**Kick-off: radiotherapy simulator with patient couch**

Hospitals need to rehearse a treatment before the first dose. We will build an isocentric X-ray gantry with a patient couch that copies a treatment machine's movements, so that fields can be planned under fluoroscopy. Each is made to order for one hospital, 30 a year. The cost aim is €60,000, without generator and console.

**Gantry**
- The source turns a full circle at 1000 mm from the isocentre, a half turn within 40 s. It also sets to 800 mm, for cobalt units.
- The isocentre lies under 1400 mm high. The X-ray axis stays within 2 mm of it.
- Fields run from 40 to 400 mm square at 1000 mm, turn 90° each way, and are also shown by light.
- It holds block trays of 249 x 290 x 8 mm, loaded to 10 kg, at every angle.
- The image comes from a 300 mm intensifier or a cassette of 384.5 x 459.5 x 15 mm (2 kg). Either can search 150 mm each way on both axes.

**Couch**
- It carries a 135 kg patient, with the surface from below 800 to above 1200 mm.
- It travels 175 mm to each side and 1000 mm lengthwise, and turns 90° each way about the isocentre.
- 800 mm of the top can pass the isocentre, with no metal in its middle 300 mm.

**Safety and duty**
- Touching a person stops all motion. After a power cut, staff can still lower and free the patient.
- IEC 60601-1 and 60601-2-29 apply.
- Duty is 15 patients a day for ten years.

**Site**
- The room is 6 x 6 m with a 2.9 m ceiling. Doors are 1.2 m wide.
- The floor is a flat screed. No pit may be cut, but a cable duct links the isocentre and the rear.
- The machine weighs at most 2600 kg.
- The supply is three-phase 400 V, 3000 W. The 125 kV generator has its own cabinet and feeds the tube through two 75 kV plugs.

# The design

**One point in space**

Everything here serves one point. Source, receptor and couch must all turn about it, and it may wander only 2 mm. Two loads decide the structure. One is the weight of source and receptor, hung far in front of their bearing. The other is a 135 kg patient on a couch that must also sink below 800 mm.

For the gantry I weigh a large ring round the patient against a beam on a floor stand. A ring is stiff, but it blocks the turned couch and won't pass a 1.2 m door. I take the beam. Its face stands 1210 mm behind the isocentre, so the couch top can run 930 mm past the point. The beam is 2400 mm long over its end plates. Its corners swing at √(1200² + 183²) = 1214 mm, so an axis 1270 mm high leaves 56 mm over the floor.

Beam and stand are S235 plate, cut by laser, folded and welded. At 30 a year, castings would need patterns, and large weldments would need a large mill. Instead I set the two large rings and the rails on beam and platform true on jack screws or a straight edge, and pour 2 mm of epoxy behind them. The cost aim decides this.

A preloaded slewing ring joins beam and stand. It carries at most about 9.81 × (390 kg × 1.1 m + 400 kg × 0.35 m) = 5.6 kN m, or 4 × 5600 / (24 × 0.485) = 1.9 kN in the worst M16 bolt. A shaft in two bearings would need more depth and leave less room for cables. Here they pass a 370 mm bore and simply twist, without slip rings. Two 12 mm ribs lead the moment from the bearing wall into the base. The centre of gravity lies ahead of the front jack screws, so the eight M20 anchors are essential.

The ring's 128 teeth meet an 18-tooth pinion. The gearmotor's 590 N m become 4.2 kN m. With the receptor right in and the source right out, the imbalance is about 9.81 × (210 × 0.40 + 180 × 0.14) = 1.1 kN m. Three steel plates trim the lighter source end.

**Source, field and image**

Source and receptor each ride a saddle on size 30 rails at the beam's flanks. A Tr 32 x 6 screw inside the beam drives each one. With friction at 0.1, the motor's 20 N m push 8 kN against about 2 kN of weight. Ball screws would run more easily, but they cost more and would hang on the motor's brake alone. These also lock themselves, and a safety nut follows each bronze nut.

The source arm is welded aluminium, because each kilogram at its tip hangs 1.7 m from the ring. Its sides are 12 mm plate. Two ribs and a web close it to a box, and a second 20 mm plate stiffens the head round the collimator's ring.

The collimator has four lead-faced blades for the beam and four tungsten wires for the planned field. At the outer end of their travel the wires stand 63 mm from the axis and at most 312 mm from the focus, which gives at least 404 mm at 1000 mm. Each leaf has its own small screw motor. The collimator's worm motor gives 8 × 140/20 = 56 N m, while 10 kg of blocks lying 100 mm off the axis need 10. The lamp stands as far from the mirror as the focus does, so light and X-rays agree. Lead stays, since RoHS exempts it as radiation shielding.

The receptor has two crossed slides with Tr 16 x 4 screws. With the gantry on its side, the cross slide lifts some 120 kg, or 1.2 kN. Its 2.4 N m give 1.7 kN. That thread is only just self-locking, so the motor has a brake. A worn-through nut would still drop the slide: it needs a safety nut, which isn't in the model yet. The lengthwise slide is always level and shares the motor type.

**Low couch, no pit**

A spindle in a pit is ruled out. A slim slewing ring lies on a floor plate, and two rollers 1660 mm out carry the overhung base. The drive gives 120 × 160/18 = 1070 N m; the rollers' drag is about 2 × 2 kN × 0.03 × 1.66 m = 200.

With the surface at 700 mm, only 382 mm remain between bed and platform for a 650 mm stroke. A telescopic column with 150 mm of overlap would need four tubes. A single scissor with 1000 mm links fits, but fully raised it stands on √(1000² − 935²) = 355 mm. A double scissor with 700 mm links keeps 521 mm.

The price is screw force. Right down, the lever is 2 × 685/142.5 = 9.6, so about 4.05 kN of patient and couch become 39 kN. A Tr 40 x 7 screw then needs 118 N m at a friction of 0.1, and the gearmotor gives 137. That margin depends on grease: at 0.12 the screw needs 133, and the pins' friction isn't counted. A roller thrust bearing with 190 kN static capacity takes the pull. The links are 20 mm S355. Their 40 mm cross pins see 648 N m, or 103 MPa. Torsion boxes tie the inner links, so that a patient off to one side doesn't tilt the platform much.

The carriage and the top run on rails with rack drives. Each gives 9 N m / 20 mm = 450 N against perhaps 60 N of friction. A float clutch lets staff push by hand. The top is a bought carbon sandwich. Its rack lies beside one runner, out of the middle.

Rounded covers are vacuum-formed ABS, since 30 a year won't pay for injection moulds. Rings, rails, gearmotors, tube, intensifier and bellows are bought.

**Cables, building, service**

The high-voltage cables leave the beam's face and hang in a free loop beside the arm. The couch's cables come through the duct and wind in a flat spiral under the turntable. The intensifier's lead rolls at a radius of 40 mm.

The fitters anchor the stand, hang the beam, add source arm and head, build the couch upwards from its floor plate, and add the receptor. Only then do they level and shift the stand, up to 7 mm each way, and grout it. Whenever the anchors are slackened for this, a hoist must hold the gantry, or the stand tips forward. Before the grout goes in, they read the level with the anchors tight and the hoist off, so that the droop shows. A hinged rear door opens the electrics, a hatch opens the turntable's centre, and the lift motor lifts straight out.

**Check against the brief**

- Full circle at 1000 mm: met with the couch straight, with 83 mm over the floor mat. Beyond about 1080 mm the head can't pass underneath.
- Half turn: 32 s, if the gearmotor's data confirm 60 × 0.5 × 128/18 / 32 = 6.7 rpm. Source at 800 mm: met.
- Isocentre height: met, 1270 mm. X-ray axis within 2 mm: to be tested. I estimate 0.6 mm of droop, which is levelled out. The arms' own bend shifts the ray as the gantry turns, and must be worked out.
- Fields: met, 20 to 404 mm, turning 100° each way. The extreme corners of a 400 mm field lie at a radius of 282.8 mm. A 48 mm bore in the lead ring at the tube's port would miss them by 0.5 mm, since it passes 1000 × 24/85 = 282.4. The focus may also lie up to 1.5 mm off the ring's middle, as far as the tube can be shifted to centre it. So the ring is bored to 52 mm, which then still passes 1000 × (26 − 1.5)/85 = 288.2 mm. The tube's own 50 mm mouth passes 1000 × (25 − 1.5)/82 = 286.6, and the head plate's bore 1000 × 55/190 = 289.5. Light field: to be tested.
- Block tray: size met; 10 kg at every angle to be tested.
- Receptor: the 300 mm intensifier looks through 310 mm openings; cassette fits, with 389 mm between guides and 18 mm of height; search met, 180 mm each way. The grid must come out for searches over 100 mm across its strips.
- Couch: height met, 700 to 1350 mm; 200 mm to each side, 1200 mm lengthwise and 95° each way, all met.
- 135 kg: the screw holds it, but lifting it from the bottom isn't shown. The pins' friction must be added to the sum, and a stronger gearmotor fitted if 137 N m fall short. Strength and sag to be tested.
- Metal-free middle: met, 350 mm wide over 930 mm. The aluminium runners and their steel rails show at its sides.
- Stop on touch: missed. Switches cover the hand ring, the tray guides, the receptor's top and foot, and the carriage, but not the collimator's cover, the tube, the arms, the saddles, the cross slide's box, the beam, or the couch's base, platform and top. The intensifier's foot comes within 48 mm of the mat, and within 1 mm of the neck's cover when run out toward the straight couch. With both slides run out toward a turned couch it would strike the cover, whose top lies 3 mm above the foot's lowest position, so the controller must hold it higher there. The foot is therefore a switching bumper. The uncovered parts need such bumpers too, without metal in the top's middle; their depth must be worked out from each axis's stopping distance, and they will narrow the 83 and 56 mm left under head and beam. These bumpers aren't in the model below yet, and it can't be released without them.
- Power cut: a battery unit lowers the couch and frees the top; to be tested.
- IEC standards and ten-year duty: to be tested.
- Room: met, 4.95 m long with the couch turned a little, 5.26 m across the couch's swing, 2.60 m high. Doors: met, widest piece 1.0 m.
- No pit: met, but the screed must be hard and level along the rollers' arc, and the slab must hold the M20 anchors. The hospital has yet to confirm both.
- Mass: about 2300 kg by estimate; to be weighed.
- 400 V: met. 3000 W: to be tested. Motors and 24 V supply add up to 3440 W, so the controller locks the two 750 W axes, gantry and couch lift, against each other. That leaves 2690 W before losses, which may take only 310 W. Motors, drives and supply usually lose more, so the controller must lock out a further axis.
- Cost: not costed; quotes and shop hours must be added up before release. Welded plate, poured epoxy, trapezoidal screws and formed covers serve it.

One service weakness remains: the turntable's idler stud comes out only with the bed lifted.

design.py (build123d, millimetres) builds the pieces and their assembly, and ends with product, the parts list, where each made piece names the folder of its shop programs. Its other words: bodies: what moves as one, the first standing still; joins: how the copies of a body hold; joints: a tree, each at 0 in the pose drawn; after: joints that move first; holds_by: the pair that keeps a setting, or hand, or load; flexible: thin and springy; stops: copies that meet at the end of a range; loops: pins that close a linkage; couples: gears, screws, belts and cables; cables: drawn only; order: each copy with the way it comes from, and how far; show: about six seconds of the product at work; stands: false if it is held, hung or bolted down; mounted: what a wall, door or bench holds; along: threaded on before the wire is fixed; planet: wheels on a carrier; slings: cloth or cord fast to two bodies; carries: the load of its use; yearly: how many are made in a year; spec: the ratings, loads, sizes and flows of such a product; aside: pushed off its place meanwhile; drives: what moves each axis; tools: tool points with their payload; unit: two parts of one bought reducer or screw. Part 1 of 8:

FILE: design.py
"""Isocentric radiotherapy X-ray simulator with patient couch."""

import functools
import math
from collections import namedtuple

from build123d import *


# ---------------------------------------------------------------- layout
ISO = 1270  # isocentre and gantry axis over the floor
BEAM_FACE = 1210  # from the isocentre
HEAD_Z = 2108  # top of the collimator
FOCUS = 222  # over HEAD_Z: the source stands 1060 from the isocentre
ARM_Z = 375  # underside of the receptor arm
COUCH_Y = -1135  # middle of the couch base
STAND, GANTRY = Pos(0, BEAM_FACE, 0), Pos(0, BEAM_FACE, ISO)  # each link's pieces are drawn about its own datum
HEAD, ARM, COUCH = Pos(0, 0, HEAD_Z), Pos(0, 0, ARM_Z), Pos(0, COUCH_Y, 0)

GANTRY_RANGE, COLLIMATOR_RANGE, TURNTABLE_RANGE = 180, 100, 95  # degrees each way
SOURCE_RANGE = (-260, 140)  # focus 800 to 1200 from the isocentre
RECEPTOR_RANGE = (-50, 400)  # input screen 550 to 100 under the isocentre
SCAN, LATERAL, REACH = 180, 200, 1200  # receptor each way, couch each way, couch top forward: its first 930 pass the isocentre
LIFT_RANGE = (-460, 190)  # couch top 700 to 1350 high
GROUT = 2  # rings and long rails are set true on jack screws or a straight edge, and epoxy is poured behind them: the weldments are too large for the mill
PACKING = 2  # shims that are chosen on assembly, under saddles, arm, sled, boom and floor rollers
RAIL_SEAT, BLOCK_SEAT = 1, 2  # depths of the seats that are milled after welding; one wall of each is the guide's reference edge

# ---------------------------------------------------------------- stand
STAND_HALF, STAND_FRONT, STAND_REAR, STAND_H, STAND_R = 500, 370, 1080, 1690, 30
STAND_MID = (STAND_FRONT + STAND_REAR) / 2
PANEL_HALF, PANEL_TOP, PANEL_LAP, PANEL_HOLE = 395, 1585, 30, 416
SKIN, SHELL, HEAVY = 2, 3, 20  # sheet covers, formed covers, heavy plate
SIDE_WALL_T, SIDE_WALL_X = 15, 483
WALL_Y, TIE_Y, RACK_PLATE_Y, RACK_PLATE_T = 480, 1020, 799, 6  # bearing wall, rear tie, plate for the electrics
WALL_RIB_X, WALL_RIB_T, WALL_RIB = 280, 12, (270, 150, 1150)  # ribs behind the ring: depth at the foot and at the top, height of the knee
STAND_LOW, JACK_PAD, ANCHOR_HOLE = 10, (60, 6), 34  # the base stands on jack screws, and can be shifted 7 each way on its M20 anchors
STAND_FOOT = STAND_LOW + HEAVY
DOORWAY, DOOR_LAP, DOOR_T, DOOR_SWING = (320, 200, 1260), 10, 3, 180  # half width, sill and lintel of the opening in the rear panel

# ---------------------------------------------------------------- beam and saddles
BEAM_HALF, BEAM_DEEP, BEAM_END, BEAM_T, BEAM_R = 180, 260, 1195, 10, 25
WINDOW_HALF, WINDOW_FROM, WINDOW_TO = 95, 260, 1070
HUB_D, HUB_T, HUB_PLATE_T, HUB_FLANGE_D, HUB_FLANGE_Y = 400, 10, 15, 630, 400
HUB_REACH, LID_T = 241, 5  # where the rear lids begin
BULKHEAD_T, BULKHEAD_DEEP, MOTOR_BULKHEAD, BEARING_BULKHEAD, SCREW_Y = 15, 135, 150, 1075, 75
RAIL_Y, BEAM_RAIL_L = 130, 2320
SCALE_W, SCALE_T, SCALE_FROM, SCALE_TO, SCALE_STEP = 65, 3, 170, 1170, 10
DIAL_D, DIAL_T, DIAL_OFF, DIAL_TICKS, TICK_W, TICK_DEEP = 320, 6, 10, 72, 0.4, 0.3
TRIM, TRIM_COUNT, TRIM_Z = (300, 300, HEAVY), 3, 900  # 38 kg m at the source's end, which is the lighter by about as much
ENTRY_HOLE, ENTRY_FRAME, ENTRY_PITCH, ENTRY_WAYS = (80, 76), (103, 98, 15), 23, (17, 17, 13)  # the hole passes the moulded 75 kV plugs with their ring nuts
PORT_X, PORT_Z = -85, 1142
CABLE_PORTS = [PORT_X + k * ENTRY_PITCH for k in (-1, 0, 1)]
SADDLE_HALF, SADDLE_T, SADDLE_REAR, ARCH_HALF, ARCH_R, ARCH_T = 236, 10, 230, 175, 70, 4
UPPER_FRONT, UPPER_R, UPPER_LOW, UPPER_BROW, UPPER_TOP, UPPER_ARCH = -135, 30, 290, 760, 855, 520
LOWER_FRONT, LOWER_R, LOWER_LOW, LOWER_TOP, LOWER_ARCH = -22, 22, -1085, -470, -640
UPPER_BLOCKS, LOWER_BLOCKS, UPPER_YOKE, LOWER_YOKE = (350, 795), (-1030, -530), 630, -850
YOKE_HALF, YOKE_FRONT, YOKE_BACK, YOKE_FOOT, YOKE_ROW = 65, 30, 120, 50, 35  # a nut plate between two cheeks, which straddle the scale

# ---------------------------------------------------------------- source arm and head, about the X-ray axis
ARM_HALF, ARM_SIDE_T, ARM_EDGE_R, ARM_ROOT, ARM_TIP = 195, 12, 10, 1053, 272
ARM_INSIDE = ARM_HALF - ARM_SIDE_T
ARM_UNDER = [(ARM_ROOT, -305), (800, -305, 140), (410, 4, 60), (ARM_TIP, 4)]
ARM_OVER = [(ARM_TIP, 92), (475, 92, 120), (770, -85, 160), (ARM_ROOT, -85)]
HOOD_LINE = [(ARM_ROOT - 2, -85), (ARM_ROOT - 2, -40, 20), (800, -10, 200), (500, 135, 200), (ARM_TIP, 168, 20), (ARM_TIP, 62)]
HOOD_LAP = 30
ARM_RIB_X, ARM_RIB_T, ARM_WEB_T, HOOD_CLEAR, WELD_LAND = 138, 12, 8, 8, 8  # two ribs and a web make a box under the hood
RIB_NOSE, RIB_IN_DRUM = [(40, 60), (250, 126)], (46.5, 53.5, 108)  # the ribs run on over the head plate, through slots in the drum: degrees and height
HEAD_PLATE_Z, HEAD_PLATE_D, TONGUE_TO, PILLAR_H, PILLAR_XY, PORT = 30, 440, 400, 80, (165, 122), 110
SEAT_DEEP, DOUBLER_HOLE = 2, 292  # the ring's milled seat, and the second plate round the ring
LOOP_D, CABLE_DRUM = 6.5, (286, 304, 8)  # the collimator's cable rolls between this ring and the drum, lying on the roof under the doubler
LOOP_NOTCH, LOOP_BIGHT, LOOP_SLOT = (331, 356), 250, 330  # degrees: down past the head plate, its bight, down through the roof
TURN_STOP_R, TURN_STOP_ANGLE, OVERRUN = 190, 67, 3  # screw heads on roof and doubler meet so many degrees past the collimator's range
HEAD_TOP = HEAD_PLATE_Z + HEAVY
DRUM_D, DRUM_LOW, DRUM_TOP, DRUM_NOTCH, TUBE_PLATE_T = 450, 2, 140, 56, 10
HATCH, HATCH_LAP = (-118, -58, 16, 128), 6  # from and to in degrees, and in height
TUBE_D, TUBE_HALF, TUBE_CAP, HORN_X, HORN_D, HORN_UP, HORN_END = 150, 245, 22, 150, 90, 80, 110
RING_D, RING_LOW, RING_TOP, RING_R, RING_HOLE = 536, -148, -3, 14, 440
DECK_T, DECK_D, ROOF_D, POST_R = 6, 504, 528, 203
DECK_Z = RING_LOW + SKIN
HAND_R, HAND_ROD, HAND_Z, HAND_POST_R = 246, 12, -184, 246
BRACKET_X, BRACKET_HALF, BRACKET_LOW, BRACKET_T = 140, 155, -333, 5
GUIDE, GROOVE, TRAY_HALF_L = (20, 18), (10, 8.4), 145  # section of the guides and their grooves, for a block tray 249 x 290 x 8
SAFETY_EDGE = 10  # height of the switching edges
PRIMARY, DIAPHRAGM, LEAD_T = 52, (100, 52), 2  # fixed lead: bore at the tube's port, half sizes of the plate over the blades and of its window
SLIDE_Y, SLIDE_AXIS, SLIDE_MOTOR, SLIDE_RAIL, SLIDE_RAIL_L = 150, 25, 120, 62, 100  # one of the eight field slides
EDGE, CARRIER_X, CARRIER, CARRIER_H = 30, 60, (25, 30), (35, 40)  # the field's edge as set, and the nut carrier
BLADE_RANGE, WIRE_RANGE, BLADE_HALF, BLADE_W = (-30, 34), (-27, 33), 70, 70  # fields to 450 and 400

# ---------------------------------------------------------------- receptor
BOX_HALF, BOX_LOW, BOX_TOP, BOX_FRONT, BOX_R = 400, -1100, -660, -145, 25
BOX_WINDOW = (293, -1065, -693)
CROSS_T, CROSS_HALF, CROSS_LOW, CROSS_TOP = 12, 380, -1075, -680
CROSS_FACE = LOWER_FRONT - CROSS_T
CROSS_RAILS, CROSS_BLOCK, CROSS_SCREW, CROSS_BRACKET = (-740, -1018), 70, (-100, -900), 300
CARRIAGE_HALF, CARRIAGE_LOW, CARRIAGE_TOP, TONGUE_HALF, TONGUE_T, TONGUE_END, BLIND_Y = 110, -1058, -700, 100, 12, -150, -131
BRACKET_PLATE = 8  # brackets of the small screws
CHAIN, CHAIN_R, CHAIN_Y, CHAIN_LOW = (26, 15, 32), 40, -100, -842  # energy chain of the cross slide: width, height, length of an end bracket; radius; its lower run
TROUGH = (42, 28)  # width and height of the trough that it rolls in, over the screw
REC_HALF, REC_T, REC_ROOT, REC_TIP, REC_ROOT_H, REC_TIP_H, REC_KNEE = 160, 8, 1050, 430, 203, 126, 560
REC_SEAM, REC_COVER_T = 60, 1.5
BOOM, BOOM_WALL, BOOM_FROM, BOOM_TO, BOOM_RAIL, BOOM_BLOCKS = (200, 80), 6, 225, 858, 75, (485, 595)
BOOM_SCREW, BOOM_LUG, BOOM_BEARING, BOOM_MOTOR = (-20, -35), 734, 520, 950
TRAY_HALF, TRAY_LINE = 142, [(1040, -155), (520, -88), (444, -25)]
II_D, II_TOP, II_SEAM, II_KNEE, II_LOW, II_PAD = 410, 400, 175, -115, -225, 215
FOOT_GUARD, FOOT_GUARD_T = (125, 181, -145), 20  # a switching bumper round all that comes within 120 of the turntable: radii at foot and rim, its rim
CASSETTE, CASSETTE_T, CASSETTE_H, GUARD_Z, GUARD_ROD = (450, 470), 6, 57, 478, 10

# ---------------------------------------------------------------- turntable and couch
FLOOR_D, FLOOR_T = 860, 10
DISC_D, BED_Z, BED_T = 856, 38, 12
BED_TOP = BED_Z + BED_T
TRAP_R, TRAP_EDGE, TRAP_LUG = 285, -66, (50, 40, 8)  # a hatch under the mat; as the couch turns, it comes over socket, cables, anchors and levelling screws
DAM_W, POUR_HOLE = 4, 13  # foam dams on the ring, and the holes in the bed that fill and vent its seat
BASE_HALF, BASE_END, SKIRT_LOW, SKIRT_TOP, LEDGE_T = 310, 580, 20, 105, 4
NECK_TOP, NECK_NOSE, NECK_KNEE = 103, -80, -310
TREAD_T, TREAD_HALF, RAMP_HALF = 5, 250, 175  # steel under the neck cover, where staff stand
SKIRT_LUGS, SKIRT_SEAM, MAT_T = (-465, -290, 480), 290, 2
SKIRT_PLATE = (-124, 6, 28, 100)
BELLOWS, BELLOWS_R, FOLDS, FOLD_DEEP, SHUT_FOLDS, SHUT_PITCH, SHUT_DEEP, CLOTH = (656, 1200), 60, 9, 20, 7, 10, 36, 1.5
LOWER_FOLDS = 4  # one bellows, drawn as two sections that stay with the base and the platform
OPENING = (280, 555)  # half sizes of the opening in ledge and frame
LINK_L, LINK_W, LINK_X, PIVOT_Y, PIVOT_LOW, PIVOT_HIGH = 700, (62, 90), (196, 220), 335, 105, 850  # double scissor
AXLE_D, AXLE_HALF, BUSH_D, BUSH_LIP, ROLLER_D, ROLLER_W, TIE_TUBE = 25, 245, 32, 3.5, 52, 25, (45, 6)
TIE_BOX, TIE_BOX_AT, TIE_VENT = (160, 60, 6), 165, 4.5  # torsion boxes in the inner frames keep left and right at one height
AXLE_THREAD, SPACER_TUBE, STUD_HEAD, STUD_PILOT, STUD_THREAD = 21, (32, 3), (40, 6), 20, 22
CROSS_AXLE_D, CROSS_BUSH_D = 40, 50  # 648 N m with the couch right down: 103 MPa
SIDE_SHIM = 0.45  # chosen on assembly, so that each joint floats 0.05 a side
PRESS = 0.05  # interference of bushes in their H7 bores
CROSSHEAD, STUB_IN, THRUST_Y, LIFT_MOTOR_Y = (75, 90), 50, -140, 2
STUB_GROOVE, STUB_LOCK = (21, 11, 1), 36  # the stub axles slide in, and a set screw bears in a groove: its diameter, width and corner radius, and its middle from the crosshead's end
YAW_RAIL_X, YAW_BLOCK, YAW_NOTCH = -160, 80, (28, 16)  # a third rail like the carriage's keeps the crosshead square, and bending off the screw
MOTOR_FOOT, MOTOR_FOOT_X = (60, 18, 12), 43  # a foot each side of the coupling: the lift motor is bolted down with its wall, and lifts straight out
PLATFORM_HALF, PLATFORM_END, PLATFORM_Z, PLATFORM_T, RIM_LOW, RIM_TOP, RIM_T = 330, 620, 892, 8, 885, 935, 3
PLATFORM_TOP = PLATFORM_Z + PLATFORM_T
LATERAL_RAILS, LATERAL_BLOCK, LATERAL_RACK, RACK, RACK_SPARE, RACK_SINK = (-350, 430), 44, 250, 25, 25, 7
RACK_X = -162  # beside a runner, so that no metal lies under the middle of the top
SLED_Z, SLED_T, SLED_REAR, SLED_FRONT = 940, 8, -595, 620
SLED_TOP = SLED_Z + SLED_T
SLED_RIB, SLED_RIB_END, CROSS_RIBS = (10, 50), 545, (-392, 388)
COWL_LINE = [(330, 938), (330, 1000, 12), (272, 1090, 8), (250, 1090)]
COWL_NOTCH, NOTCH_EDGE = (250, 1002), (21, 12, 8)  # the sheet stays 25 from runners and end cap; a soft switching edge fills the gap: height, depth, lap
COWL_SCREW_Y, EDGE_POCKET, EDGE_SLOT = (-520, -30, 380), 8, 2  # the side edges are located by their middle screw; holes and head pockets of the outer two are slotted, 2 each way
PAN, PAN_T = (100, -315, 380), 2.5  # covers under the sled's windows, wherever these pass the platform's rim: inner edge, rear and front end
KEY_HOLE = 5.5  # passes a key to the screws of the top's blocks, but no finger
BRIDGES, BRIDGE_HALF, BRIDGE_W, BRIDGE_T, BRIDGE_TOP = (-165, 325), 262, 108, 12, 1027
TOP_HALF, TOP_REAR, TOP_FRONT, TOP_LOW, TOP_HIGH = 260, -1455, 865, 1095, 1160
RUNNER_X, RUNNER, RUNNER_REAR, RUNNER_FRONT = 200, (50, 40), -1445, 410
SIDE_BAR, SIDE_BAR_Y, SIDE_BAR_Z, SIDE_BAR_OFF, BAR_EAR = (10, 20), (-350, 290), 958, 12, (45, 15)
KEEPER, KEEPER_Y = (24, 24, 6), 10
KEYPAD, KEYPAD_Y, BEZEL = (210, 78, 6), 490, (250, 96, 8)

# ---------------------------------------------------------------- bought units
Rail = namedtuple("Rail", "size wide high waist pitch bolt sink head rise gap block_w block_l steel_l along across thread deep bolt_l")
RAIL_30 = Rail(30, 28, 26, 20.5, 80, 8, 12, 14, 42, 6, 60, 97.4, 70, 40, 40, 8, 12, 25)
RAIL_25 = Rail(25, 23, 22, 16.6, 60, 6, 9, 11, 36, 5.5, 48, 84, 58, 35, 35, 6, 9, 25)  # with low blocks
RAIL_20 = Rail(20, 20, 17.5, 14.6, 60, 5, 8.5, 9.5, 30, 4.6, 44, 77.5, 50.5, 36, 32, 5, 7, 16)
RAIL_12 = Rail(12, 12, 8, 10, 25, 3, 4.5, 6, 13, 3, 27, 34.7, 21.7, 15, 20, 3, 3.5, 8)
Ring = namedtuple("Ring", "module teeth race bore high step geared_pcd plain_pcd bolt count")
GANTRY_RING = Ring(5, 128, 540, 440, 56, 6, 585, 485, 16, 24)
FLOOR_RING = Ring(5, 160, 720, 640, 26, 2, 754, 680, 10, 16)
HEAD_RING = Ring(2, 140, 220, 150, 32, 4, 248, 185, 6, 8)
Gear = namedtuple("Gear", "module teeth wide bore")
GANTRY_PINION, FLOOR_PINION, IDLER, PINION = Gear(5, 18, 45, 35), Gear(5, 18, 20, 25), Gear(5, 44, 20, BUSH_D), Gear(2, 20, 18, 12)
BACKLASH = 0.08  # of the module
Worm = namedtuple("Worm", "box offset thick motor_d motor_l shaft shoulder pilot bolt ear tail", defaults=[None])  # tail: a switch or encoder on the output shaft
GANTRY_WORM = Worm(166, 90, 140, 156, 290, 35, 27, 110, 10, 14, (80, 90))
RADIAL_WORM = Worm(110, 50, 115, 125, 230, 25, 0, 70, 8, 0)  # hollow output
FLOOR_WORM = Worm(120, 63, 100, 100, 135, 25, 15, 104, 8, 12)  # its pilot is wider than the pinion, so that it lifts out with it
PINION_WORM = Worm(60, 28, 58, 60, 100, 12, 21, 30, 5, 0)
SCREW_WORM = PINION_WORM._replace(shoulder=0)
FLOAT_WORM = PINION_WORM._replace(tail=(36, 16))  # its encoder lies behind the clutch, and follows a top that is pushed by hand
SOCKETS = {"Collimator": -90, "Boom": 90, "Lateral": 90, "Top": 90}  # these motors have their socket turned
Lead = namedtuple("Lead", "d pitch journal nut_d nut_l flange_d flange_t pcd bolt pilot plate plate_t support_pcd support_bolt inset follower thrust", defaults=[0, None])
RADIAL_LEAD = Lead(32, 6, 25, 48, 60, 76, 12, 62, 8, 78, 96, 15, 104, 10, 25, 30)  # Tr 32 x 6
LIFT_LEAD = Lead(40, 7, 30, 60, 80, 88, 16, 74, 8, 78, 96, 30, 104, 10, 20, 40, (60, 18))  # Tr 40 x 7 on a roller thrust bearing 89306
SMALL_LEAD = Lead(16, 4, 12, 26, 35, 44, 8, 35, 4, 46, 56, 10, 61, 5, 14)  # Tr 16 x 4
LIFT_MOTOR, LIFT_PILOT, COUPLING = (104, 300, 22, 90), 70, (65, 70)  # diameter, length, shaft, bolt circle
BUFFER, SENSOR = (25, 15), (12, 50)  # diameter and height
GUARD_SWITCH, HEAD_SWITCH = (16, 24, 6, 10), (16, 16, 5, 7)  # diameter, height, and the stud's size and length
STOP_BLOCK, STOP_AXIS = (25, 35, 28), 14  # along the rail, across it, high; the height of its buffer
FLOOR_WHEEL = (80, 60)  # diameter and width
RUBBER_GROMMET_HOLE = 25  # hole in the panel
RUBBER_GROMMET_T = 2  # panel thickness
RUBBER_GROMMET_BORE = 19  # bore, for the cable
RUBBER_GROMMET_OD = 31  # flange diameter
RUBBER_GROMMET_F = 2  # flange thickness, each side
RUBBER_GROMMET_H = 6  # height over all
RUBBER_GROMMET_SKIN = 0  # skin that closes the bore at the outer face, 0 if open
LEAD_GROMMET, SMALL_GROMMET, GROMMET, LARGE_GROMMET = (8, 5), (16, 12), (RUBBER_GROMMET_HOLE, RUBBER_GROMMET_BORE), (40, 32)  # hole and bore; for thick plate too
CLINCH_HOLE = 5.4  # for a self-clinching nut M4
SHIM = 1  # under a screw's support, chosen on assembly so that the screw isn't strained against its motor
KEYS = {12: (4, 1.8), 22: (6, 2.8), 25: (8, 3.3), 35: (10, 3.3)}  # DIN 6885: width, depth in the hub
PITCH = {3: 0.5, 4: 0.7, 5: 0.8, 6: 1, 8: 1.25, 10: 1.5, 12: 1.75, 16: 2, 20: 2.5}
CLEARANCE = {3: 3.4, 4: 4.5, 5: 5.5, 6: 6.6, 8: 9, 10: 11, 12: 13.5, 16: 17.5, 20: 22}
CAP, BUTTON, SUNK, SET = "ISO4762", "ISO7380", "ISO10642", "ISO4026"
HEADS = {3: (5.5, 2.5, 5.7, 2), 4: (7, 3, 7.6, 2.5), 5: (8.5, 4, 9.5, 3), 6: (10, 5, 10.5, 4), 8: (13, 6, 14, 5), 10: (16, 8, 17.5, 6), 16: (24, 14, 28, 10), 20: (30, 17, 35, 12)}
X, Y, Z = Vector(1, 0, 0), Vector(0, 1, 0), Vector(0, 0, 1)
SIDES = (1, -1)


# ================================================================ drawing tools
def at(x, y, z, up=Z, along=None):
    """A place whose z points up and whose x points along."""
    return Location(Plane((x, y, z), x_dir=along, z_dir=up))


def polar(radius, count, start=0.0):
    return [(radius * math.cos(a), radius * math.sin(a)) for a in (math.radians(start + 360 * k / count) for k in range(count))]


def corners(u, v):
    return [(u, v), (-u, v), (-u, -v), (u, -v)]


def outline(points):
    """A closed outline through (u, v), or (u, v, radius) where the corner is rounded."""
    spots, ends, edges = [Vector(p[0], p[1]) for p in points], [], []
    for k, p in enumerate(points):
        here = spots[k]
        if len(p) < 3 or not p[2]:
            ends.append((here, None, here))
            continue
        back, on = (spots[k - 1] - here).normalized(), (spots[(k + 1) % len(spots)] - here).normalized()
        half = math.acos(back.dot(on)) / 2
        ends.append((here + back * (p[2] / math.tan(half)), here + (back + on).normalized() * (p[2] / math.sin(half) - p[2]), here + on * (p[2] / math.tan(half))))
    for (a, mid, b), (nxt, _, _) in zip(ends, ends[1:] + ends[:1]):
        if mid is not None:
            edges.append(Edge.make_three_point_arc(a, mid, b))
        if (nxt - b).length > 1e-6:
            edges.append(Edge.make_line(b, nxt))
    return Face(Wire(edges))


def rect(u0, u1, v0, v1, r=0):
    return outline([(u0, v0, r), (u1, v0, r), (u1, v1, r), (u0, v1, r)])


def disc(d, u=0, v=0):
    return Face(Wire.make_circle(d / 2, Plane((u, v, 0))))


def both_halves(points):
    """The right half of an outline, followed by its mirror image."""
    return [*points, *[(-p[0], *p[1:]) for p in points[::-1]]]


def inset(points, t):
    """The line that runs t to the left of a line with rounded corners."""
    spots, out = [Vector(p[0], p[1]) for p in points], []
    ways = [(b - a).normalized() for a, b in zip(spots, spots[1:])]
    for p, spot, a, b in zip(points, spots, ways[:1] + ways, ways + ways[-1:]):
        moved = spot + Z.cross(a + b) * (t / (1 + a.dot(b)))
        out.append((moved.X, moved.Y, p[2] - math.copysign(1, a.cross(b).Z) * t if len(p) > 2 and p[2] else 0))
    return out


def bent(points, t):
    """The section of a bent sheet: one face runs through points, the metal lies on its left."""
    return outline([*points, *inset(points, t)[::-1]])


def sector(d, t, start, end):
    """The section of a rolled sheet of outer diameter d between two angles."""
    outer, inner = ([polar(r, 1, a)[0] for a in (start, (start + end) / 2, end)] for r in (d / 2, d / 2 - t))
    return Face(Wire([Edge.make_three_point_arc(*outer), Edge.make_line(outer[2], inner[2]), Edge.make_three_point_arc(*inner[::-1]), Edge.make_line(inner[0], outer[0])]))


def teeth(module, count, turn=0.0):
    """Involute teeth of 20 degrees, the first on x, or turned by a part of the pitch."""
    pitch_r, pressure = module * count / 2, math.radians(20)
    base, root, tip = pitch_r * math.cos(pressure), pitch_r - 1.25 * module, pitch_r + module
    involute = lambda a: math.tan(a) - a
    half = lambda r: (math.pi / 2 - BACKLASH) / count + involute(pressure) - involute(math.acos(min(base / r, 1)))
    spot = lambda r, a: Vector(r * math.cos(a), r * math.sin(a))
    edges, step, foot = [], 2 * math.pi / count, [(root, half(root))]
    if count < 100:  # the hob's rounded corner rolls out the foot of a pinion's tooth
        nose, sunk = 0.2 * module, 1.05 * module
        land = module * (math.pi / 4 + BACKLASH / 2) - sunk * math.tan(pressure) - nose / math.cos(pressure)
        rolled = {s: Vector(s, pitch_r - sunk) + Vector(s, -sunk).normalized() * nose for s in (f * sunk / math.tan(pressure) for f in (0, 0.06, 0.16, 0.35, 0.65, 1))}
        foot = [(p.length, step / 2 - math.atan2(p.X, p.Y) + (s - land) / pitch_r) for s, p in rolled.items()]
    rows = [*foot, *[(r, half(r)) for r in (foot[-1][0] + (tip - foot[-1][0]) * f for f in (0.1, 0.3, 0.55, 0.8, 1))]]
    for k in range(count):
        a = (k + turn) * step
        for side in SIDES:
            flank = [spot(r, a + side * angle) for r, angle in rows]
            edges.append(Edge.make_spline(flank) if count < 100 else Edge.make_three_point_arc(flank[0], flank[3], flank[5]))
        edges.append(Edge.make_three_point_arc(spot(tip, a - half(tip)), spot(tip, a), spot(tip, a + half(tip))))
        edges.append(Edge.make_three_point_arc(spot(root, a + foot[0][1]), spot(root, a + step / 2), spot(root, a + step - foot[0][1])))
    return Face(Wire(edges))


def prism(axis, start, end, shape, *cuts, mode=Mode.ADD):
    """Sketches a shape less its cut-outs and extrudes it along an axis. Its (u, v) are the other two axes, in their order."""
    low, high = sorted((start, end))
    plane = {"x": Plane.YZ.offset(low), "y": Plane.XZ.offset(-high), "z": Plane.XY.offset(low)}[axis]
    with BuildSketch(plane) as sketch:
        add(shape)
        if cuts:
            add(list(cuts), mode=Mode.SUBTRACT)
    extrude(sketch.sketch, amount=high - low, dir=plane.z_dir, mode=mode)


def cut(axis, start, end, *shapes):
    prism(axis, start, end, list(shapes), mode=Mode.SUBTRACT)


def turned(profile, *places, mode=Mode.ADD):
    """Revolves a profile of (radius, z) about z, at each place."""
    solid = Solid.revolve(Plane.XZ * outline(profile), 360, Axis.Z)
    add([place * solid for place in places or [Pos()]], mode=mode)


def bore(places, d, deep, proud=0):
    turned([(0, proud), (d / 2, proud), (d / 2, -deep), (0, -deep)], *places, mode=Mode.SUBTRACT)


def thread(places, d, deep, drilled=None):
    """A blind tapped hole: the thread at its major diameter, then the tap drill and its point."""
    core, end = round(d - PITCH[d] + 0.001, 1) / 2, drilled or math.ceil(deep + 3 * PITCH[d])
    turned([(0, 0), (d / 2, 0), (d / 2, -deep), (core, -deep), (core, -end), (0, -end - 0.6 * core)], *places, mode=Mode.SUBTRACT)


class Screws(namedtuple("Screws", "kind d length places")):
    """A set of like screws. The same places cut the holes and put the screws in."""

    def on(self, *frames):
        return self._replace(places=[frame * place for frame in frames for place in self.places])

    def clear(self):
        r, head = CLEARANCE[self.d] / 2, 1.12 * self.d
        mouth = [(head, 0), (r, r - head)] if self.kind == SUNK else [(r, 0)]
        turned([(0, 0), *mouth, (r, -self.length), (0, -self.length)], *self.places, mode=Mode.SUBTRACT)

    def tap(self, past=8):
        bore(self.places, self.d, self.length + past)

    def clinch(self):
        bore(self.places, CLINCH_HOLE, self.length)

    def behind(self, grip):
        """The places of their nuts."""
        return [place * at(0, 0, -grip, -Z) for place in self.places]

    def tap_blind(self):
        thread(self.places, self.d, self.length + math.ceil(2 * PITCH[self.d]))

    def threads(self, start, end):
        return [{"male": False, "d": self.d, "pitch": PITCH[self.d], "from": list((p * Pos(0, 0, -start)).position), "to": list((p * Pos(0, 0, -end)).position)} for p in self.places]


def formed(faces, radius, wall, scoop=None):
    """The body of a formed cover, wall inside its skin: the room behind (point, normal) faces, with all edges rounded."""
    core = Solid.make_box(6000, 6000, 6000, Plane((-3000, -3000, -3000)))
    for point, normal in faces:
        core = core.split(Plane(Vector(point) - Vector(normal).normalized() * radius, z_dir=normal), Keep.BOTTOM)
    if scoop:
        core = core.cut(scoop)
    return core.solid().offset_3d([], radius - wall)


def leaning(way, pull, draft=3):
    return Vector(way).normalized() + Vector(pull) * math.tan(math.radians(draft))


def facing(a, b, c):
    return a, (Vector(b) - Vector(a)).cross(Vector(c) - Vector(a))


# ================================================================ bought units
@functools.cache
def make_screw(kind, d, length):
    cap_d, cap_key, button_d, small_key = HEADS[d]
    r, lead = d / 2, min(0.12 * d, 0.6)
    head, top, key = {CAP: ([(r, 0), (cap_d / 2, 0), (cap_d / 2, 0.9 * d), (cap_d / 2 - 0.1 * d, d)], d, cap_key),
                      BUTTON: ([(r, 0), (button_d / 2, 0), (button_d / 2, 0.1 * d), (0.7 * d, 0.4 * d), (0.42 * d, 0.55 * d)], 0.55 * d, small_key),
                      SUNK: ([(r, -0.62 * d), (1.12 * d, 0)], 0, small_key)}[kind]
    with BuildPart() as screw:
        turned([(0, -length), (r - lead, -length), (r, lead - length), *head, (0, top)])
        cut("z", top - 0.4 * d, top, outline(polar(key / math.sqrt(3), 6)))
    return screw.part


@functools.cache
def make_washer(bore_d, d, t):
    with BuildPart() as washer:
        prism("z", 0, t, disc(d), disc(bore_d))
    return washer.part


def make_hex_nut(d=6, flats=10, high=5.2):
    with BuildPart() as nut:
        prism("z", 0, high, outline(polar(flats / math.sqrt(3), 6)), disc(d))
    return nut.part


def make_lock_nut():
    with BuildPart() as nut:                            # ISO 7040 M10, with its nylon ring
        prism("z", 0, 8.4, outline(polar(16 / math.sqrt(3), 6)), disc(10))
        turned([(5, 8.4), (7.5, 8.4), (6.4, 11.4), (5, 11.4)])
    return nut.part


def make_clinch_nut():
    with BuildPart() as nut:
        turned([(2, -0.9), (CLINCH_HOLE / 2, -0.9), (CLINCH_HOLE / 2, 0), (3.95, 0), (3.95, 2), (2, 2)])
    return nut.part


def make_standoff(d, flats, high, stud):
    with BuildPart() as standoff:
        prism("z", 0, high, outline(polar(flats / math.sqrt(3), 6)))
        prism("z", -stud, 0, disc(d))
        bore([Pos(0, 0, high)], d, min(2.5 * d, high - 2))
    return standoff.part


def rail_section(rail, play=0.0):
    w, n, h = rail.wide / 2 + play, rail.waist / 2 + play, rail.high
    return outline(both_halves([(w, -play), (w, 0.45 * h), (n, 0.58 * h), (n, 0.68 * h), (w, 0.8 * h), (w, h + play)]))


def rail_screws(rail, length):
    count = int((length - rail.head - 4) // rail.pitch) + 1
    return Screws(CAP, rail.bolt, rail.bolt_l, [Pos((k - (count - 1) / 2) * rail.pitch, 0, rail.high - rail.sink) for k in range(count)])


def block_screws(rail, kind, grip, length):
    return Screws(kind, rail.thread, length, [Pos(u, v, rail.rise + grip) for u, v in corners(rail.along / 2, rail.across / 2)])


def rail_length(rail, block_pitch, travel):
    return block_pitch + rail.block_l + travel


def make_rail(rail, length):
    with BuildPart() as bar:
        prism("x", -length / 2, length / 2, rail_section(rail))
        rail_screws(rail, length).clear()
        bore(rail_screws(rail, length).places, rail.head, 0, rail.sink)
    return bar.part


def seat_size(rail, length):
    """Length and width of a rail's seat, whose round ends lie beyond the rail."""
    return length + rail.wide + 2, rail.wide + 0.1


def mill_seats(places, long, wide, deep):
    """A seat with round ends at each place; its floor lies on the place's z = 0."""
    add([place * Solid.extrude(rect(-long / 2, long / 2, -wide / 2, wide / 2, wide / 2), Z * deep) for place in places], mode=Mode.SUBTRACT)


@functools.cache
def make_block(rail):
    half = rail.block_w / 2
    with BuildPart() as block:
        prism("x", -rail.steel_l / 2, rail.steel_l / 2, rect(-half, half, rail.gap, rail.rise))
        prism("x", -rail.block_l / 2, rail.block_l / 2, rect(0.5 - half, half - 0.5, rail.gap, 0.96 * rail.rise))  # end caps with wipers
        cut("x", -rail.block_l, rail.block_l, rail_section(rail, 0.15))
        bore(block_screws(rail, CAP, 0, 0).places, rail.thread, rail.deep)
    return block.part


def ring_screws(ring, geared, kind, grip, length):
    spots = polar((ring.geared_pcd if geared else ring.plain_pcd) / 2, ring.count, 180 / ring.count)
    return Screws(kind, ring.bolt, length, [at(u, v, ring.high + grip) if geared else at(u, v, -grip, -Z) for u, v in spots])


def make_geared_race(ring):
    with BuildPart() as race:
        prism("z", ring.step, ring.high, teeth(ring.module, ring.teeth, 0.5), disc(ring.race + 0.3))
        ring_screws(ring, True, CAP, 0, ring.high).tap()
    return race.part


def make_plain_race(ring):
    with BuildPart() as race:
        prism("z", 0, ring.high - ring.step, disc(ring.race), disc(ring.bore))
        ring_screws(ring, False, CAP, 0, ring.high).tap()
    return race.part


def make_grout(ring, geared, jacks):
    """The epoxy that is poured between a race and its weldment."""
    outer, inner = (HUB_FLANGE_D - 10, ring.race + 4) if geared else (ring.race, ring.bore)
    low = ring.high if geared else -GROUT
    with BuildPart() as grout:
        prism("z", low, low + GROUT, disc(outer), disc(inner))
        ring_screws(ring, geared, CAP, GROUT, GROUT).clear()
        jacks.tap(0)
    return grout.part


def jack_screws(ring, geared, d, length):
    """Three set screws that bear on a race, between its bolts."""
    spots = [polar((ring.geared_pcd if geared else ring.plain_pcd) / 2, ring.count)[round(k * ring.count / 3)] for k in range(3)]
    return Screws(SET, d, length, [at(u, v, ring.high + length) if geared else at(u, v, -length, -Z) for u, v in spots])


def keyway(d, play=0.0):
    wide, deep = KEYS[d]
    return [disc(d - play / 10), rect(0, d / 2 + deep - play, play / 20 - wide / 2, wide / 2 - play / 20)]


def worm_screws(worm, length, grip=0, kind=CAP):
    """Large boxes are screwed down by their ears; small ones have tapped holes in their face."""
    if not worm.ear:
        return Screws(kind, worm.bolt, length, [at(u, v, -grip, -Z) for u, v in polar(0.42 * worm.box, 4, 45)])
    rows = (-worm.box / 2 - 1.5 * worm.bolt, worm.offset + 0.3 * worm.box + 1.5 * worm.bolt)
    return Screws(CAP, worm.bolt, length, [Pos(side * 0.3 * worm.box, v, worm.ear) for side in SIDES for v in rows])


def worm_socket(worm, turn):
    """The mouth of the socket on the encoder, which can be turned about the motor's axis."""
    return Pos(worm.box / 2 + 0.925 * worm.motor_l, worm.offset, worm.motor_d / 2 + 3) * Rot(turn, 0, 0) * Pos(0, 0, 0.45 * worm.motor_d)


def socket(place, d, long):
    turned([(0, -long), (d / 2, -long), (d / 2, -4), (0.42 * d, -4), (0.42 * d, 0), (0, 0)], place)


@functools.cache
def make_worm_case(worm, turn=0):
    half, r, length, height = worm.box / 2, worm.motor_d / 2, worm.motor_l, worm.motor_d / 2 + 3
    with BuildPart() as case:
        prism("z", 0, worm.thick, rect(-half, half, -half, worm.offset + 0.6 * half, 0.2 * half))
        prism("z", -3, 0, disc(worm.pilot))
        ribs = [(r - 3 * (k % 2), length * (0.16 + 0.04 * (k + end))) for k in range(11) for end in (0, 1)]
        turned([(0, 0), (0.6 * r, 0), (0.6 * r, 0.08 * length), (r, 0.08 * length), *ribs[1:], (r - 3, 0.6 * length), (r - 3, 0.85 * length), (0.6 * r, 0.85 * length), (0.6 * r, length), (0, length)], at(half, worm.offset, height, X))  # motor, brake and encoder
        socket(worm_socket(worm, turn), 0.12 * length, 0.6 * r)
        if worm.ear:
            ears = worm_screws(worm, worm.ear)
            prism("z", 0, worm.ear, rect(-half, half, ears.places[0].position.Y - 1.2 * worm.bolt, ears.places[1].position.Y + 1.2 * worm.bolt, worm.bolt))
            ears.clear()
        else:
            bore(worm_screws(worm, 0).places, worm.bolt, 12)
        if worm.tail:
            turned([(0, worm.thick), (worm.tail[0] / 2, worm.thick), (worm.tail[0] / 2, worm.thick + worm.tail[1], 3), (0, worm.thick + worm.tail[1])])
        cut("z", -3, worm.thick + 0.2, disc(worm.shaft + 10.2))
    return case.part


@functools.cache
def make_worm_shaft(worm, gear, end_screw):
    end = -worm.shoulder - gear.wide + 0.5
    with BuildPart() as shaft:
        prism("z", -worm.shoulder, worm.thick, disc(worm.shaft + 10))
        prism("z", end, -worm.shoulder, keyway(worm.shaft, 0.3))
        bore([at(0, 0, end, -Z)], end_screw, 3 * end_screw)
    return shaft.part


@functools.cache
def make_worm_sleeve(worm):
    with BuildPart() as sleeve:
        prism("z", -3, worm.thick, disc(worm.shaft + 10), *keyway(worm.shaft))
    return sleeve.part


def lift_motor_screws(grip):
    return Screws(SUNK, 8, 30, [at(u, v, -grip, -Z) for u, v in polar(LIFT_MOTOR[3] / 2, 4, 45)])  # flush, so that they pass the coupling


LIFT_SOCKET, LIFT_SHAFT_L = Pos(0, 0, LIFT_MOTOR[1] - 18) * at(0, -50, 0, -Y), 43
COUPLING_HUB = COUPLING[1] / 2 - 8
COUPLING_SHELLS = [Pos(), Pos(0, 0, COUPLING[1] - COUPLING_HUB)]
SHELL_SCREWS = Screws(CAP, 8, 25, [at(-10, side * 21, COUPLING_HUB / 2, -X) for side in SIDES])
COUPLING_SCREWS = SHELL_SCREWS.on(*COUPLING_SHELLS)


def make_lift_motor():
    r, length = LIFT_MOTOR[0] / 2, LIFT_MOTOR[1]
    with BuildPart() as case:
        turned([(20.1, -3), (LIFT_PILOT / 2, -3), (LIFT_PILOT / 2, 0), (r, 0), (r, 110), (r - 8, 118), (r - 8, 265), (r - 18, 265), (r - 18, length), (0, length), (0, 60), (20.1, 60)])
        socket(LIFT_SOCKET, 26, 25)
        turned([(0, 40), (4, 40), (4, 62), (7, 62), (7, 76, 3), (0, 76)], at(0, 0, 250, -X - Y))  # lever that releases the brake by hand
        bore(lift_motor_screws(0).places, 8, 18)
    return case.part


def make_lift_shaft():
    with BuildPart() as shaft:
        prism("z", -3, 59.8, disc(40))
        prism("z", -LIFT_SHAFT_L, -3, disc(LIFT_MOTOR[2] - 0.03))
        prism("z", 4 - LIFT_SHAFT_L, 29 - LIFT_SHAFT_L, keyway(LIFT_MOTOR[2], 0.3))
    return shaft.part


def make_coupling():
    r, long = COUPLING[0] / 2, COUPLING[1]
    with BuildPart() as coupling:  # two keyed hubs and their elastic spider, drawn as one piece
        turned([(0, 0), (r, 0), (r, long / 2 - 8), (r - 2, long / 2 - 8), (r - 2, long / 2 + 8), (r, long / 2 + 8), (r, long), (0, long)])
        cut("z", 0, long, *keyway(LIFT_MOTOR[2]))
        for shell in COUPLING_SHELLS:
            cut("z", shell.position.Z, shell.position.Z + COUPLING_HUB, rect(-r - 1, 0, -r - 1, r + 1))
        COUPLING_SCREWS.tap(2)
    return coupling.part


def make_coupling_shell():
    r = COUPLING[0] / 2
    with BuildPart() as shell:
        prism("z", 0.2, COUPLING_HUB - 0.2, disc(2 * r), disc(LIFT_MOTOR[2] - 0.03), rect(-1, r + 1, -r - 1, r + 1))
        SHELL_SCREWS.clear()
        bore(SHELL_SCREWS.places, 14, 0, r)
    return shell.part


@functools.cache
def make_set_screw(d, length):
    with BuildPart() as screw:
        turned([(0, -length), (d / 2 - 0.6, -length), (d / 2, 0.6 - length), (d / 2, 0), (0, 0)])
        cut("z", -3, 0, outline(polar(d / 2 / math.sqrt(3), 6)))
    return screw.part


def make_lead_screw(lead, span, drive_d, drive_from, drive_to, end_screw=0, hexagon=0):
    """The support's seat lies on z = 0, the thread runs to z = span; the keyed end is given by its two z."""
    tail = -lead.plate_t - 20
    with BuildPart() as screw:
        prism("z", lead.inset, span, disc(lead.d))
        prism("z", tail, lead.inset, disc(lead.journal))
        prism("z", min(span, drive_from), max(tail, drive_to), disc(drive_d - 0.03))
        prism("z", drive_from + 4, drive_to - 4, keyway(drive_d, 0.3))
        if hexagon:
            prism("z", span, span + 20, outline(polar(hexagon / math.sqrt(3), 6)))
        if end_screw:
            bore([Pos(0, 0, drive_to)], end_screw, 3 * end_screw)
    return screw.part


def nut_screws(lead, length):
    return Screws(CAP, lead.bolt, length, [at(u, v, -lead.flange_t - lead.follower, -Z) for u, v in polar(lead.pcd / 2, 4, 45)])


@functools.cache
def make_lead_nut(lead):
    r, body = lead.d / 2 + 0.05, lead.nut_d / 2 - 0.05
    with BuildPart() as nut:
        turned([(r, -lead.flange_t), (lead.flange_d / 2, -lead.flange_t), (lead.flange_d / 2, 0), (body, 0), (body, lead.nut_l - lead.flange_t), (r, lead.nut_l - lead.flange_t)])
        prism("z", -lead.flange_t, 0, [disc(CLEARANCE[lead.bolt], u, v) for u, v in polar(lead.pcd / 2, 4, 45)], mode=Mode.SUBTRACT)
    return nut.part


@functools.cache
def make_safety_nut(lead):
    low = -lead.flange_t - lead.follower
    with BuildPart() as nut:  # its thread runs clear of the screw's flanks, and takes the load only when the working nut is worn through
        prism("z", low, -lead.flange_t, disc(lead.flange_d), disc(lead.d + 0.1))
        nut_screws(lead, lead.follower).clear()
        turned([(0, 0), (4, 0), (4, 4), (2, 6), (3.2, 9), (2, 11), (0, 11)], at(0, -lead.pcd / 2, low, -Z))  # grease nipple for both nuts
    return nut.part


def support_screws(lead, length):
    return Screws(CAP, lead.support_bolt, length, [at(u, v, -lead.plate_t, -Z) for u, v in polar(lead.support_pcd / 2, 4, 45)])


@functools.cache
def make_support(lead):
    half = lead.plate / 2
    with BuildPart() as housing:
        prism("z", -lead.plate_t, 0, rect(-half, half, -half, half, lead.support_bolt))
        prism("z", 0, lead.inset, disc(lead.pilot - 0.1))
        cut("z", -lead.plate_t, lead.inset, disc(1.5 * lead.journal + 0.2))
        if lead.thrust:
            cut("z", -lead.plate_t, lead.thrust[1] - lead.plate_t, disc(lead.thrust[0] + 0.4))
        support_screws(lead, lead.plate_t).clear()
    return housing.part


@functools.cache
def make_support_race(lead):
    with BuildPart() as race:
        prism("z", -lead.plate_t - 1, lead.inset, disc(1.5 * lead.journal), disc(lead.journal))
        if lead.thrust:
            prism("z", -lead.plate_t, lead.thrust[1] - lead.plate_t, disc(lead.thrust[0]), disc(lead.journal))
        prism("z", -lead.plate_t - 16, -lead.plate_t - 1, outline(polar(0.92 * lead.journal, 6)), disc(lead.journal))  # lock nut
    return race.part


def make_shim(lead):
    half = lead.plate / 2
    with BuildPart() as shim:
        prism("z", 0, SHIM, rect(-half, half, -half, half, lead.support_bolt), disc(lead.pilot + 0.4))
        support_screws(lead, lead.plate_t + SHIM).clear()
    return shim.part


@functools.cache
def make_buffer():
    with BuildPart() as buffer:
        turned([(0, -6), (3, -6), (3, 0), (BUFFER[0] / 2, 0), (BUFFER[0] / 2, BUFFER[1], 1), (0, BUFFER[1])])
    return buffer.part


Stops = namedtuple("Stops", "blocks buffers screws")
STOP_BUFFER = at(0, 0, STOP_AXIS, -X)

def stop_screws(length=35):
    return Screws(SUNK, 6, length, [Pos(STOP_BLOCK[0] / 2, side * 9.5, STOP_BLOCK[2]) for side in SIDES])


def stops(ends, length=35):
    """A buffer that faces each end of a travel, on its block. An end's x points away from the carriage."""
    blocks = [end * Pos(BUFFER[1] + 0.5, 0, 0) for end in ends]
    return Stops(blocks, [block * STOP_BUFFER for block in blocks], stop_screws(length).on(*blocks))


def rail_ends(rails, length, sunk=0):
    return [rail * Rot(0, 0, turn) * Pos(length / 2, 0, sunk) for rail in rails for turn in (0, 180)]


@functools.cache
def make_stop_block():
    long, wide, high = STOP_BLOCK
    with BuildPart() as block:
        prism("z", 0, high, rect(0, long, -wide / 2, wide / 2))
        stop_screws().clear()
        thread([STOP_BUFFER], 6, 9)
    return block.part


@functools.cache
def make_sensor():
    with BuildPart() as sensor:  # the sensing face lies on z = 0; it is set by its thread and locked by a nut
        turned([(0, 0), (SENSOR[0] / 2, 0), (SENSOR[0] / 2, SENSOR[1] - 8), (4, SENSOR[1] - 8), (4, SENSOR[1]), (0, SENSOR[1])])
    return sensor.part


def device_screws(size, length=8):
    return Screws(CAP, 4, length, [Pos(0, side * (size[1] / 2 + 7), 2) for side in SIDES])


@functools.cache
def make_device(size, ribs=0):
    """A cased electrical unit on two feet, with its terminals as a row of small pockets in its front."""
    w, h, d = size
    with BuildPart() as case:
        prism("z", 0, d, rect(-w / 2, w / 2, -h / 2, h / 2, 3))
        prism("z", 0, 2, rect(-12, 12, -h / 2 - 13, h / 2 + 13, 3))
        cut("z", d - 4, d, *[rect(u - 2, u + 2, 4 - h / 2, 10 - h / 2) for u in range(8 - w // 2, w // 2 - 6, 10)])
        if ribs:
            cut("z", d - 2, d, *[rect(8 - w / 2, w / 2 - 8, h / 2 - 14 - 8 * k, h / 2 - 10 - 8 * k) for k in range(ribs)])
        device_screws(size).clear()
    return case.part


@functools.cache
def make_stop_button():
    with BuildPart() as button:  # 22 mm panel hole
        turned([(0, -47), (10.5, -47), (10.5, -13), (11, -13), (11, 0), (14.75, 0), (14.75, 11), (9, 11), (9, 22), (20, 24), (20, 32), (13, 39, 8), (0, 39)])
    return button.part


def make_push_button():
    with BuildPart() as button:  # 22 mm panel hole; its head lies sunk in a guard ring
        turned([(0, -47), (10.5, -47), (10.5, -13), (11, -13), (11, 0), (14.75, 0), (14.75, 14), (12, 14), (12, 10), (0, 10)])
    return button.part


def make_guard_switch(size=GUARD_SWITCH):
    r, high, stud, long = size[0] / 2, size[1], size[2] / 2, size[3]
    with BuildPart() as switch:  # its top tilts and sinks against a spring, and opens the contact; drawn as one piece
        turned([(3, 0), (r, 0), (r, high), (stud, high), (stud, high + long), (0, high + long), (0, long + 4), (3, long + 4)])
    return switch.part


def wheel_screws():
    return Screws(CAP, 8, 16, [Pos(u, v, 6) for u, v in corners(60, 27)])


WHEEL_AXIS = at(0, 0, FLOOR_WHEEL[0] / 2 - BED_TOP - PACKING, Y)  # under the housing's flange
WHEEL_BOX = (FLOOR_WHEEL[0] / 2 + 8, FLOOR_WHEEL[1] / 2 + 6)


def make_wheel_housing():
    (u, v), axis, r = WHEEL_BOX, WHEEL_AXIS.position.Z, FLOOR_WHEEL[0] / 2
    with BuildPart() as housing:
        prism("z", axis - 14, axis + r + 8, rect(-u, u, -v, v, 4))
        prism("z", 0, 6, rect(-70, 70, -v - 2, v + 2, 8))
        cut("z", axis - 14, axis + r + 4, rect(4 - u, u - 4, 5.7 - v, v - 5.7))
        prism("y", -v, v, disc(15, 0, axis))
        wheel_screws().clear()
    return housing.part


def make_wheel():
    r, half = FLOOR_WHEEL[0] / 2, FLOOR_WHEEL[1] / 2
    with BuildPart() as wheel:
        turned([(7.55, -half), (r, -half, 3), (r, half, 3), (7.55, half)])
    return wheel.part


def make_rubber_grommet_grommet():
    with BuildPart() as grommet:
        with Locations((0, 0, RUBBER_GROMMET_F / 2), (0, 0, -RUBBER_GROMMET_T - RUBBER_GROMMET_F / 2)):
            Cylinder(RUBBER_GROMMET_OD / 2, RUBBER_GROMMET_F)
        fillet(grommet.edges(), 0.4 * RUBBER_GROMMET_F)
        with Locations((0, 0, -RUBBER_GROMMET_T / 2)):
            Cylinder(RUBBER_GROMMET_HOLE / 2, RUBBER_GROMMET_T)  # the groove that the panel sits in
        with Locations((0, 0, RUBBER_GROMMET_F - RUBBER_GROMMET_SKIN)):
            Cylinder(RUBBER_GROMMET_BORE / 2, RUBBER_GROMMET_H - RUBBER_GROMMET_SKIN, align=(Align.CENTER, Align.CENTER, Align.MAX), mode=Mode.SUBTRACT)
        rims = grommet.edges().filter_by(GeomType.CIRCLE).filter_by(lambda e: abs(e.radius - RUBBER_GROMMET_BORE / 2) < 0.01).sort_by(Axis.Z)
        fillet(rims[:1] if RUBBER_GROMMET_SKIN else rims, 0.2 * RUBBER_GROMMET_F)
    return grommet.part


def make_grommet(wall, size=GROMMET):
    hole, way, lip = size[0] / 2, size[1] / 2, 1.5 if size[0] > 10 else 0.5
    with BuildPart() as grommet:
        turned([(way, 3), (way, -wall - 2), (hole + lip, -wall - 2), (hole + lip, -wall), (hole, -wall), (hole, 0), (hole + 3, 0), (hole + 3, 3, 2)])
    return grommet.part


def make_gland(d=25):
    with BuildPart() as gland:
        turned([(9.5, -10), (d / 2, -10), (d / 2, 0), (15, 0), (15, 22), (11, 28), (9.5, 28)])
    return gland.part


ENTRY_SCREWS = Screws(CAP, 4, 20, [Pos(u, v, ENTRY_FRAME[2]) for u, v in corners(46, 43.5)])


def entry_hole(u, v):
    return rect(u - ENTRY_HOLE[0] / 2, u + ENTRY_HOLE[0] / 2, v - ENTRY_HOLE[1] / 2, v + ENTRY_HOLE[1] / 2, 10)


@functools.cache
def make_cable_entry():
    w, h, t = ENTRY_FRAME
    with BuildPart() as frame:  # its halves close round the laid cables, and slit inserts grip them; drawn as one piece
        prism("z", 0, t, rect(-w / 2, w / 2, -h / 2, h / 2, 5), *[disc(d, (k - 1) * ENTRY_PITCH) for k, d in enumerate(ENTRY_WAYS)])
        ENTRY_SCREWS.clear()
    return frame.part


@functools.cache
def make_panel_socket():
    with BuildPart() as plug:  # 22 mm panel hole
        turned([(0, -25), (9, -25), (9, -13), (11, -13), (11, 0), (14, 0), (14, 3), (10, 3), (10, 14), (8, 14), (8, 5), (0, 5)])
    return plug.part


def gear_blank(gear):
    prism("z", 0, gear.wide, teeth(gear.module, gear.teeth))


def make_pinion(gear=PINION):
    with BuildPart() as pinion:
        gear_blank(gear)
        cut("z", 0, gear.wide, *keyway(gear.bore))
    return pinion.part


Fitted = namedtuple("Fitted", "shaft pinion washer screw")


def pinion_fit(motor, worm, gear, turn, kind, d, length, washer_t):
    """Places of a gear motor's shaft, its pinion, and the washer and screw that hold this on."""
    shaft, end = motor * Rot(0, 0, turn), -worm.shoulder - gear.wide
    return Fitted(shaft, shaft * Pos(0, 0, end), shaft * Pos(0, 0, end - washer_t), Screws(kind, d, length, [shaft * at(0, 0, end - washer_t, -Z)]))


def centres(a, b):
    return a.module * (a.teeth + b.teeth) / 2


# ================================================================ stand
GANTRY_BEARING = at(0, WALL_Y - GROUT, 0, -Y, X)  # about the gantry's datum
STAND_BEARING = Pos(0, 0, ISO) * GANTRY_BEARING
GANTRY_MOTOR = at(0, WALL_Y + HEAVY, ISO - centres(GANTRY_RING, GANTRY_PINION), Y, -Z)  # the motor hangs down between the ribs
GANTRY_FIT = pinion_fit(GANTRY_MOTOR, GANTRY_WORM, GANTRY_PINION, 180, CAP, 10, 25, 4)
GANTRY_MOTOR_SCREWS = worm_screws(GANTRY_WORM, 30).on(GANTRY_MOTOR)
WALL_BOLTS = ring_screws(GANTRY_RING, False, CAP, HEAVY + GROUT, 50).on(STAND_BEARING)
HUB_BOLTS = ring_screws(GANTRY_RING, True, CAP, HEAVY + GROUT, 50).on(GANTRY_BEARING)
WALL_JACKS, HUB_JACKS = jack_screws(GANTRY_RING, False, 10, 25), jack_screws(GANTRY_RING, True, 10, 25)
ANCHOR_HOLES = [(side * x, y) for side in SIDES for x, y in ((420, 425), (140, 425), (420, 980), (140, 980))]  # M20 floor anchors
STAND_PADS = [Pos(side * 350, y, 0) for side in SIDES for y in (420, 1030)]
STAND_JACKS = Screws(SET, 20, 30, [pad * Pos(0, 0, JACK_PAD[1] + 30) for pad in STAND_PADS])  # they level the axis with the whole gantry hung; then the base is grouted
STAND_TURNS = [Pos(), Pos(0, 2 * STAND_MID, 0) * Rot(0, 0, 180)]
SIDE_SCREWS = Screws(BUTTON, 5, 12, [at(STAND_HALF, STAND_MID + side * 280, z, X) for side in SIDES for z in (80, 820, 1530)])
PANEL_SCREWS = Screws(BUTTON, 4, 8, [at(side * (PANEL_HALF - 14), STAND_FRONT - SKIN, z, -Y) for side in SIDES for z in (60, 550, 1040, 1530)])
CAP_SCREWS = Screws(BUTTON, 5, 16, [Pos(side * 380, y, STAND_H) for side in SIDES for y in (WALL_Y + HEAVY / 2, TIE_Y + SIDE_WALL_T / 2)])
DUCT, DUCT_SOCKET = (-200, 920), (90, 60, 20)  # the floor duct to the couch ends in a socket at each end
STAND_SOCKET = Pos(*DUCT, STAND_FOOT)
ENTRY_Z, MAINS_X, PANEL_EARTH_X, GENERATOR_X, CONSOLE_X, VIDEO_X = 110, 250, 330, -290, -60, -120  # in the rear panel
ENTRIES = [GENERATOR_X - k * ENTRY_PITCH for k in (-1, 0, 1)]  # the generator's three cables


def on_rack(x, z):
    return at(x, RACK_PLATE_Y + RACK_PLATE_T, z, Y, -X)


DRIVE, CONTROLLER, SUPPLY, CONTACTOR, BREAKER, TERMINALS = (70, 170, 150), (260, 150, 70), (240, 125, 60), (56, 80, 95), (72, 85, 70), (110, 50, 40)
PROTECTOR, PROTECTOR_AT = (90, 50, 60), on_rack(-370, 472)
RESCUE, RESCUE_AT = (260, 100, 130), on_rack(20, 195)
DRIVES = [on_rack(380 - 100 * k, 630) for k in range(5)]
CONTROLLER_AT, SUPPLY_AT, CONTACTOR_AT, BREAKER_AT, TERMINALS_AT, BOARD_AT = on_rack(-290, 630), on_rack(-290, 330), on_rack(230, 370), on_rack(370, 370), on_rack(300, 190), on_rack(20, 340)
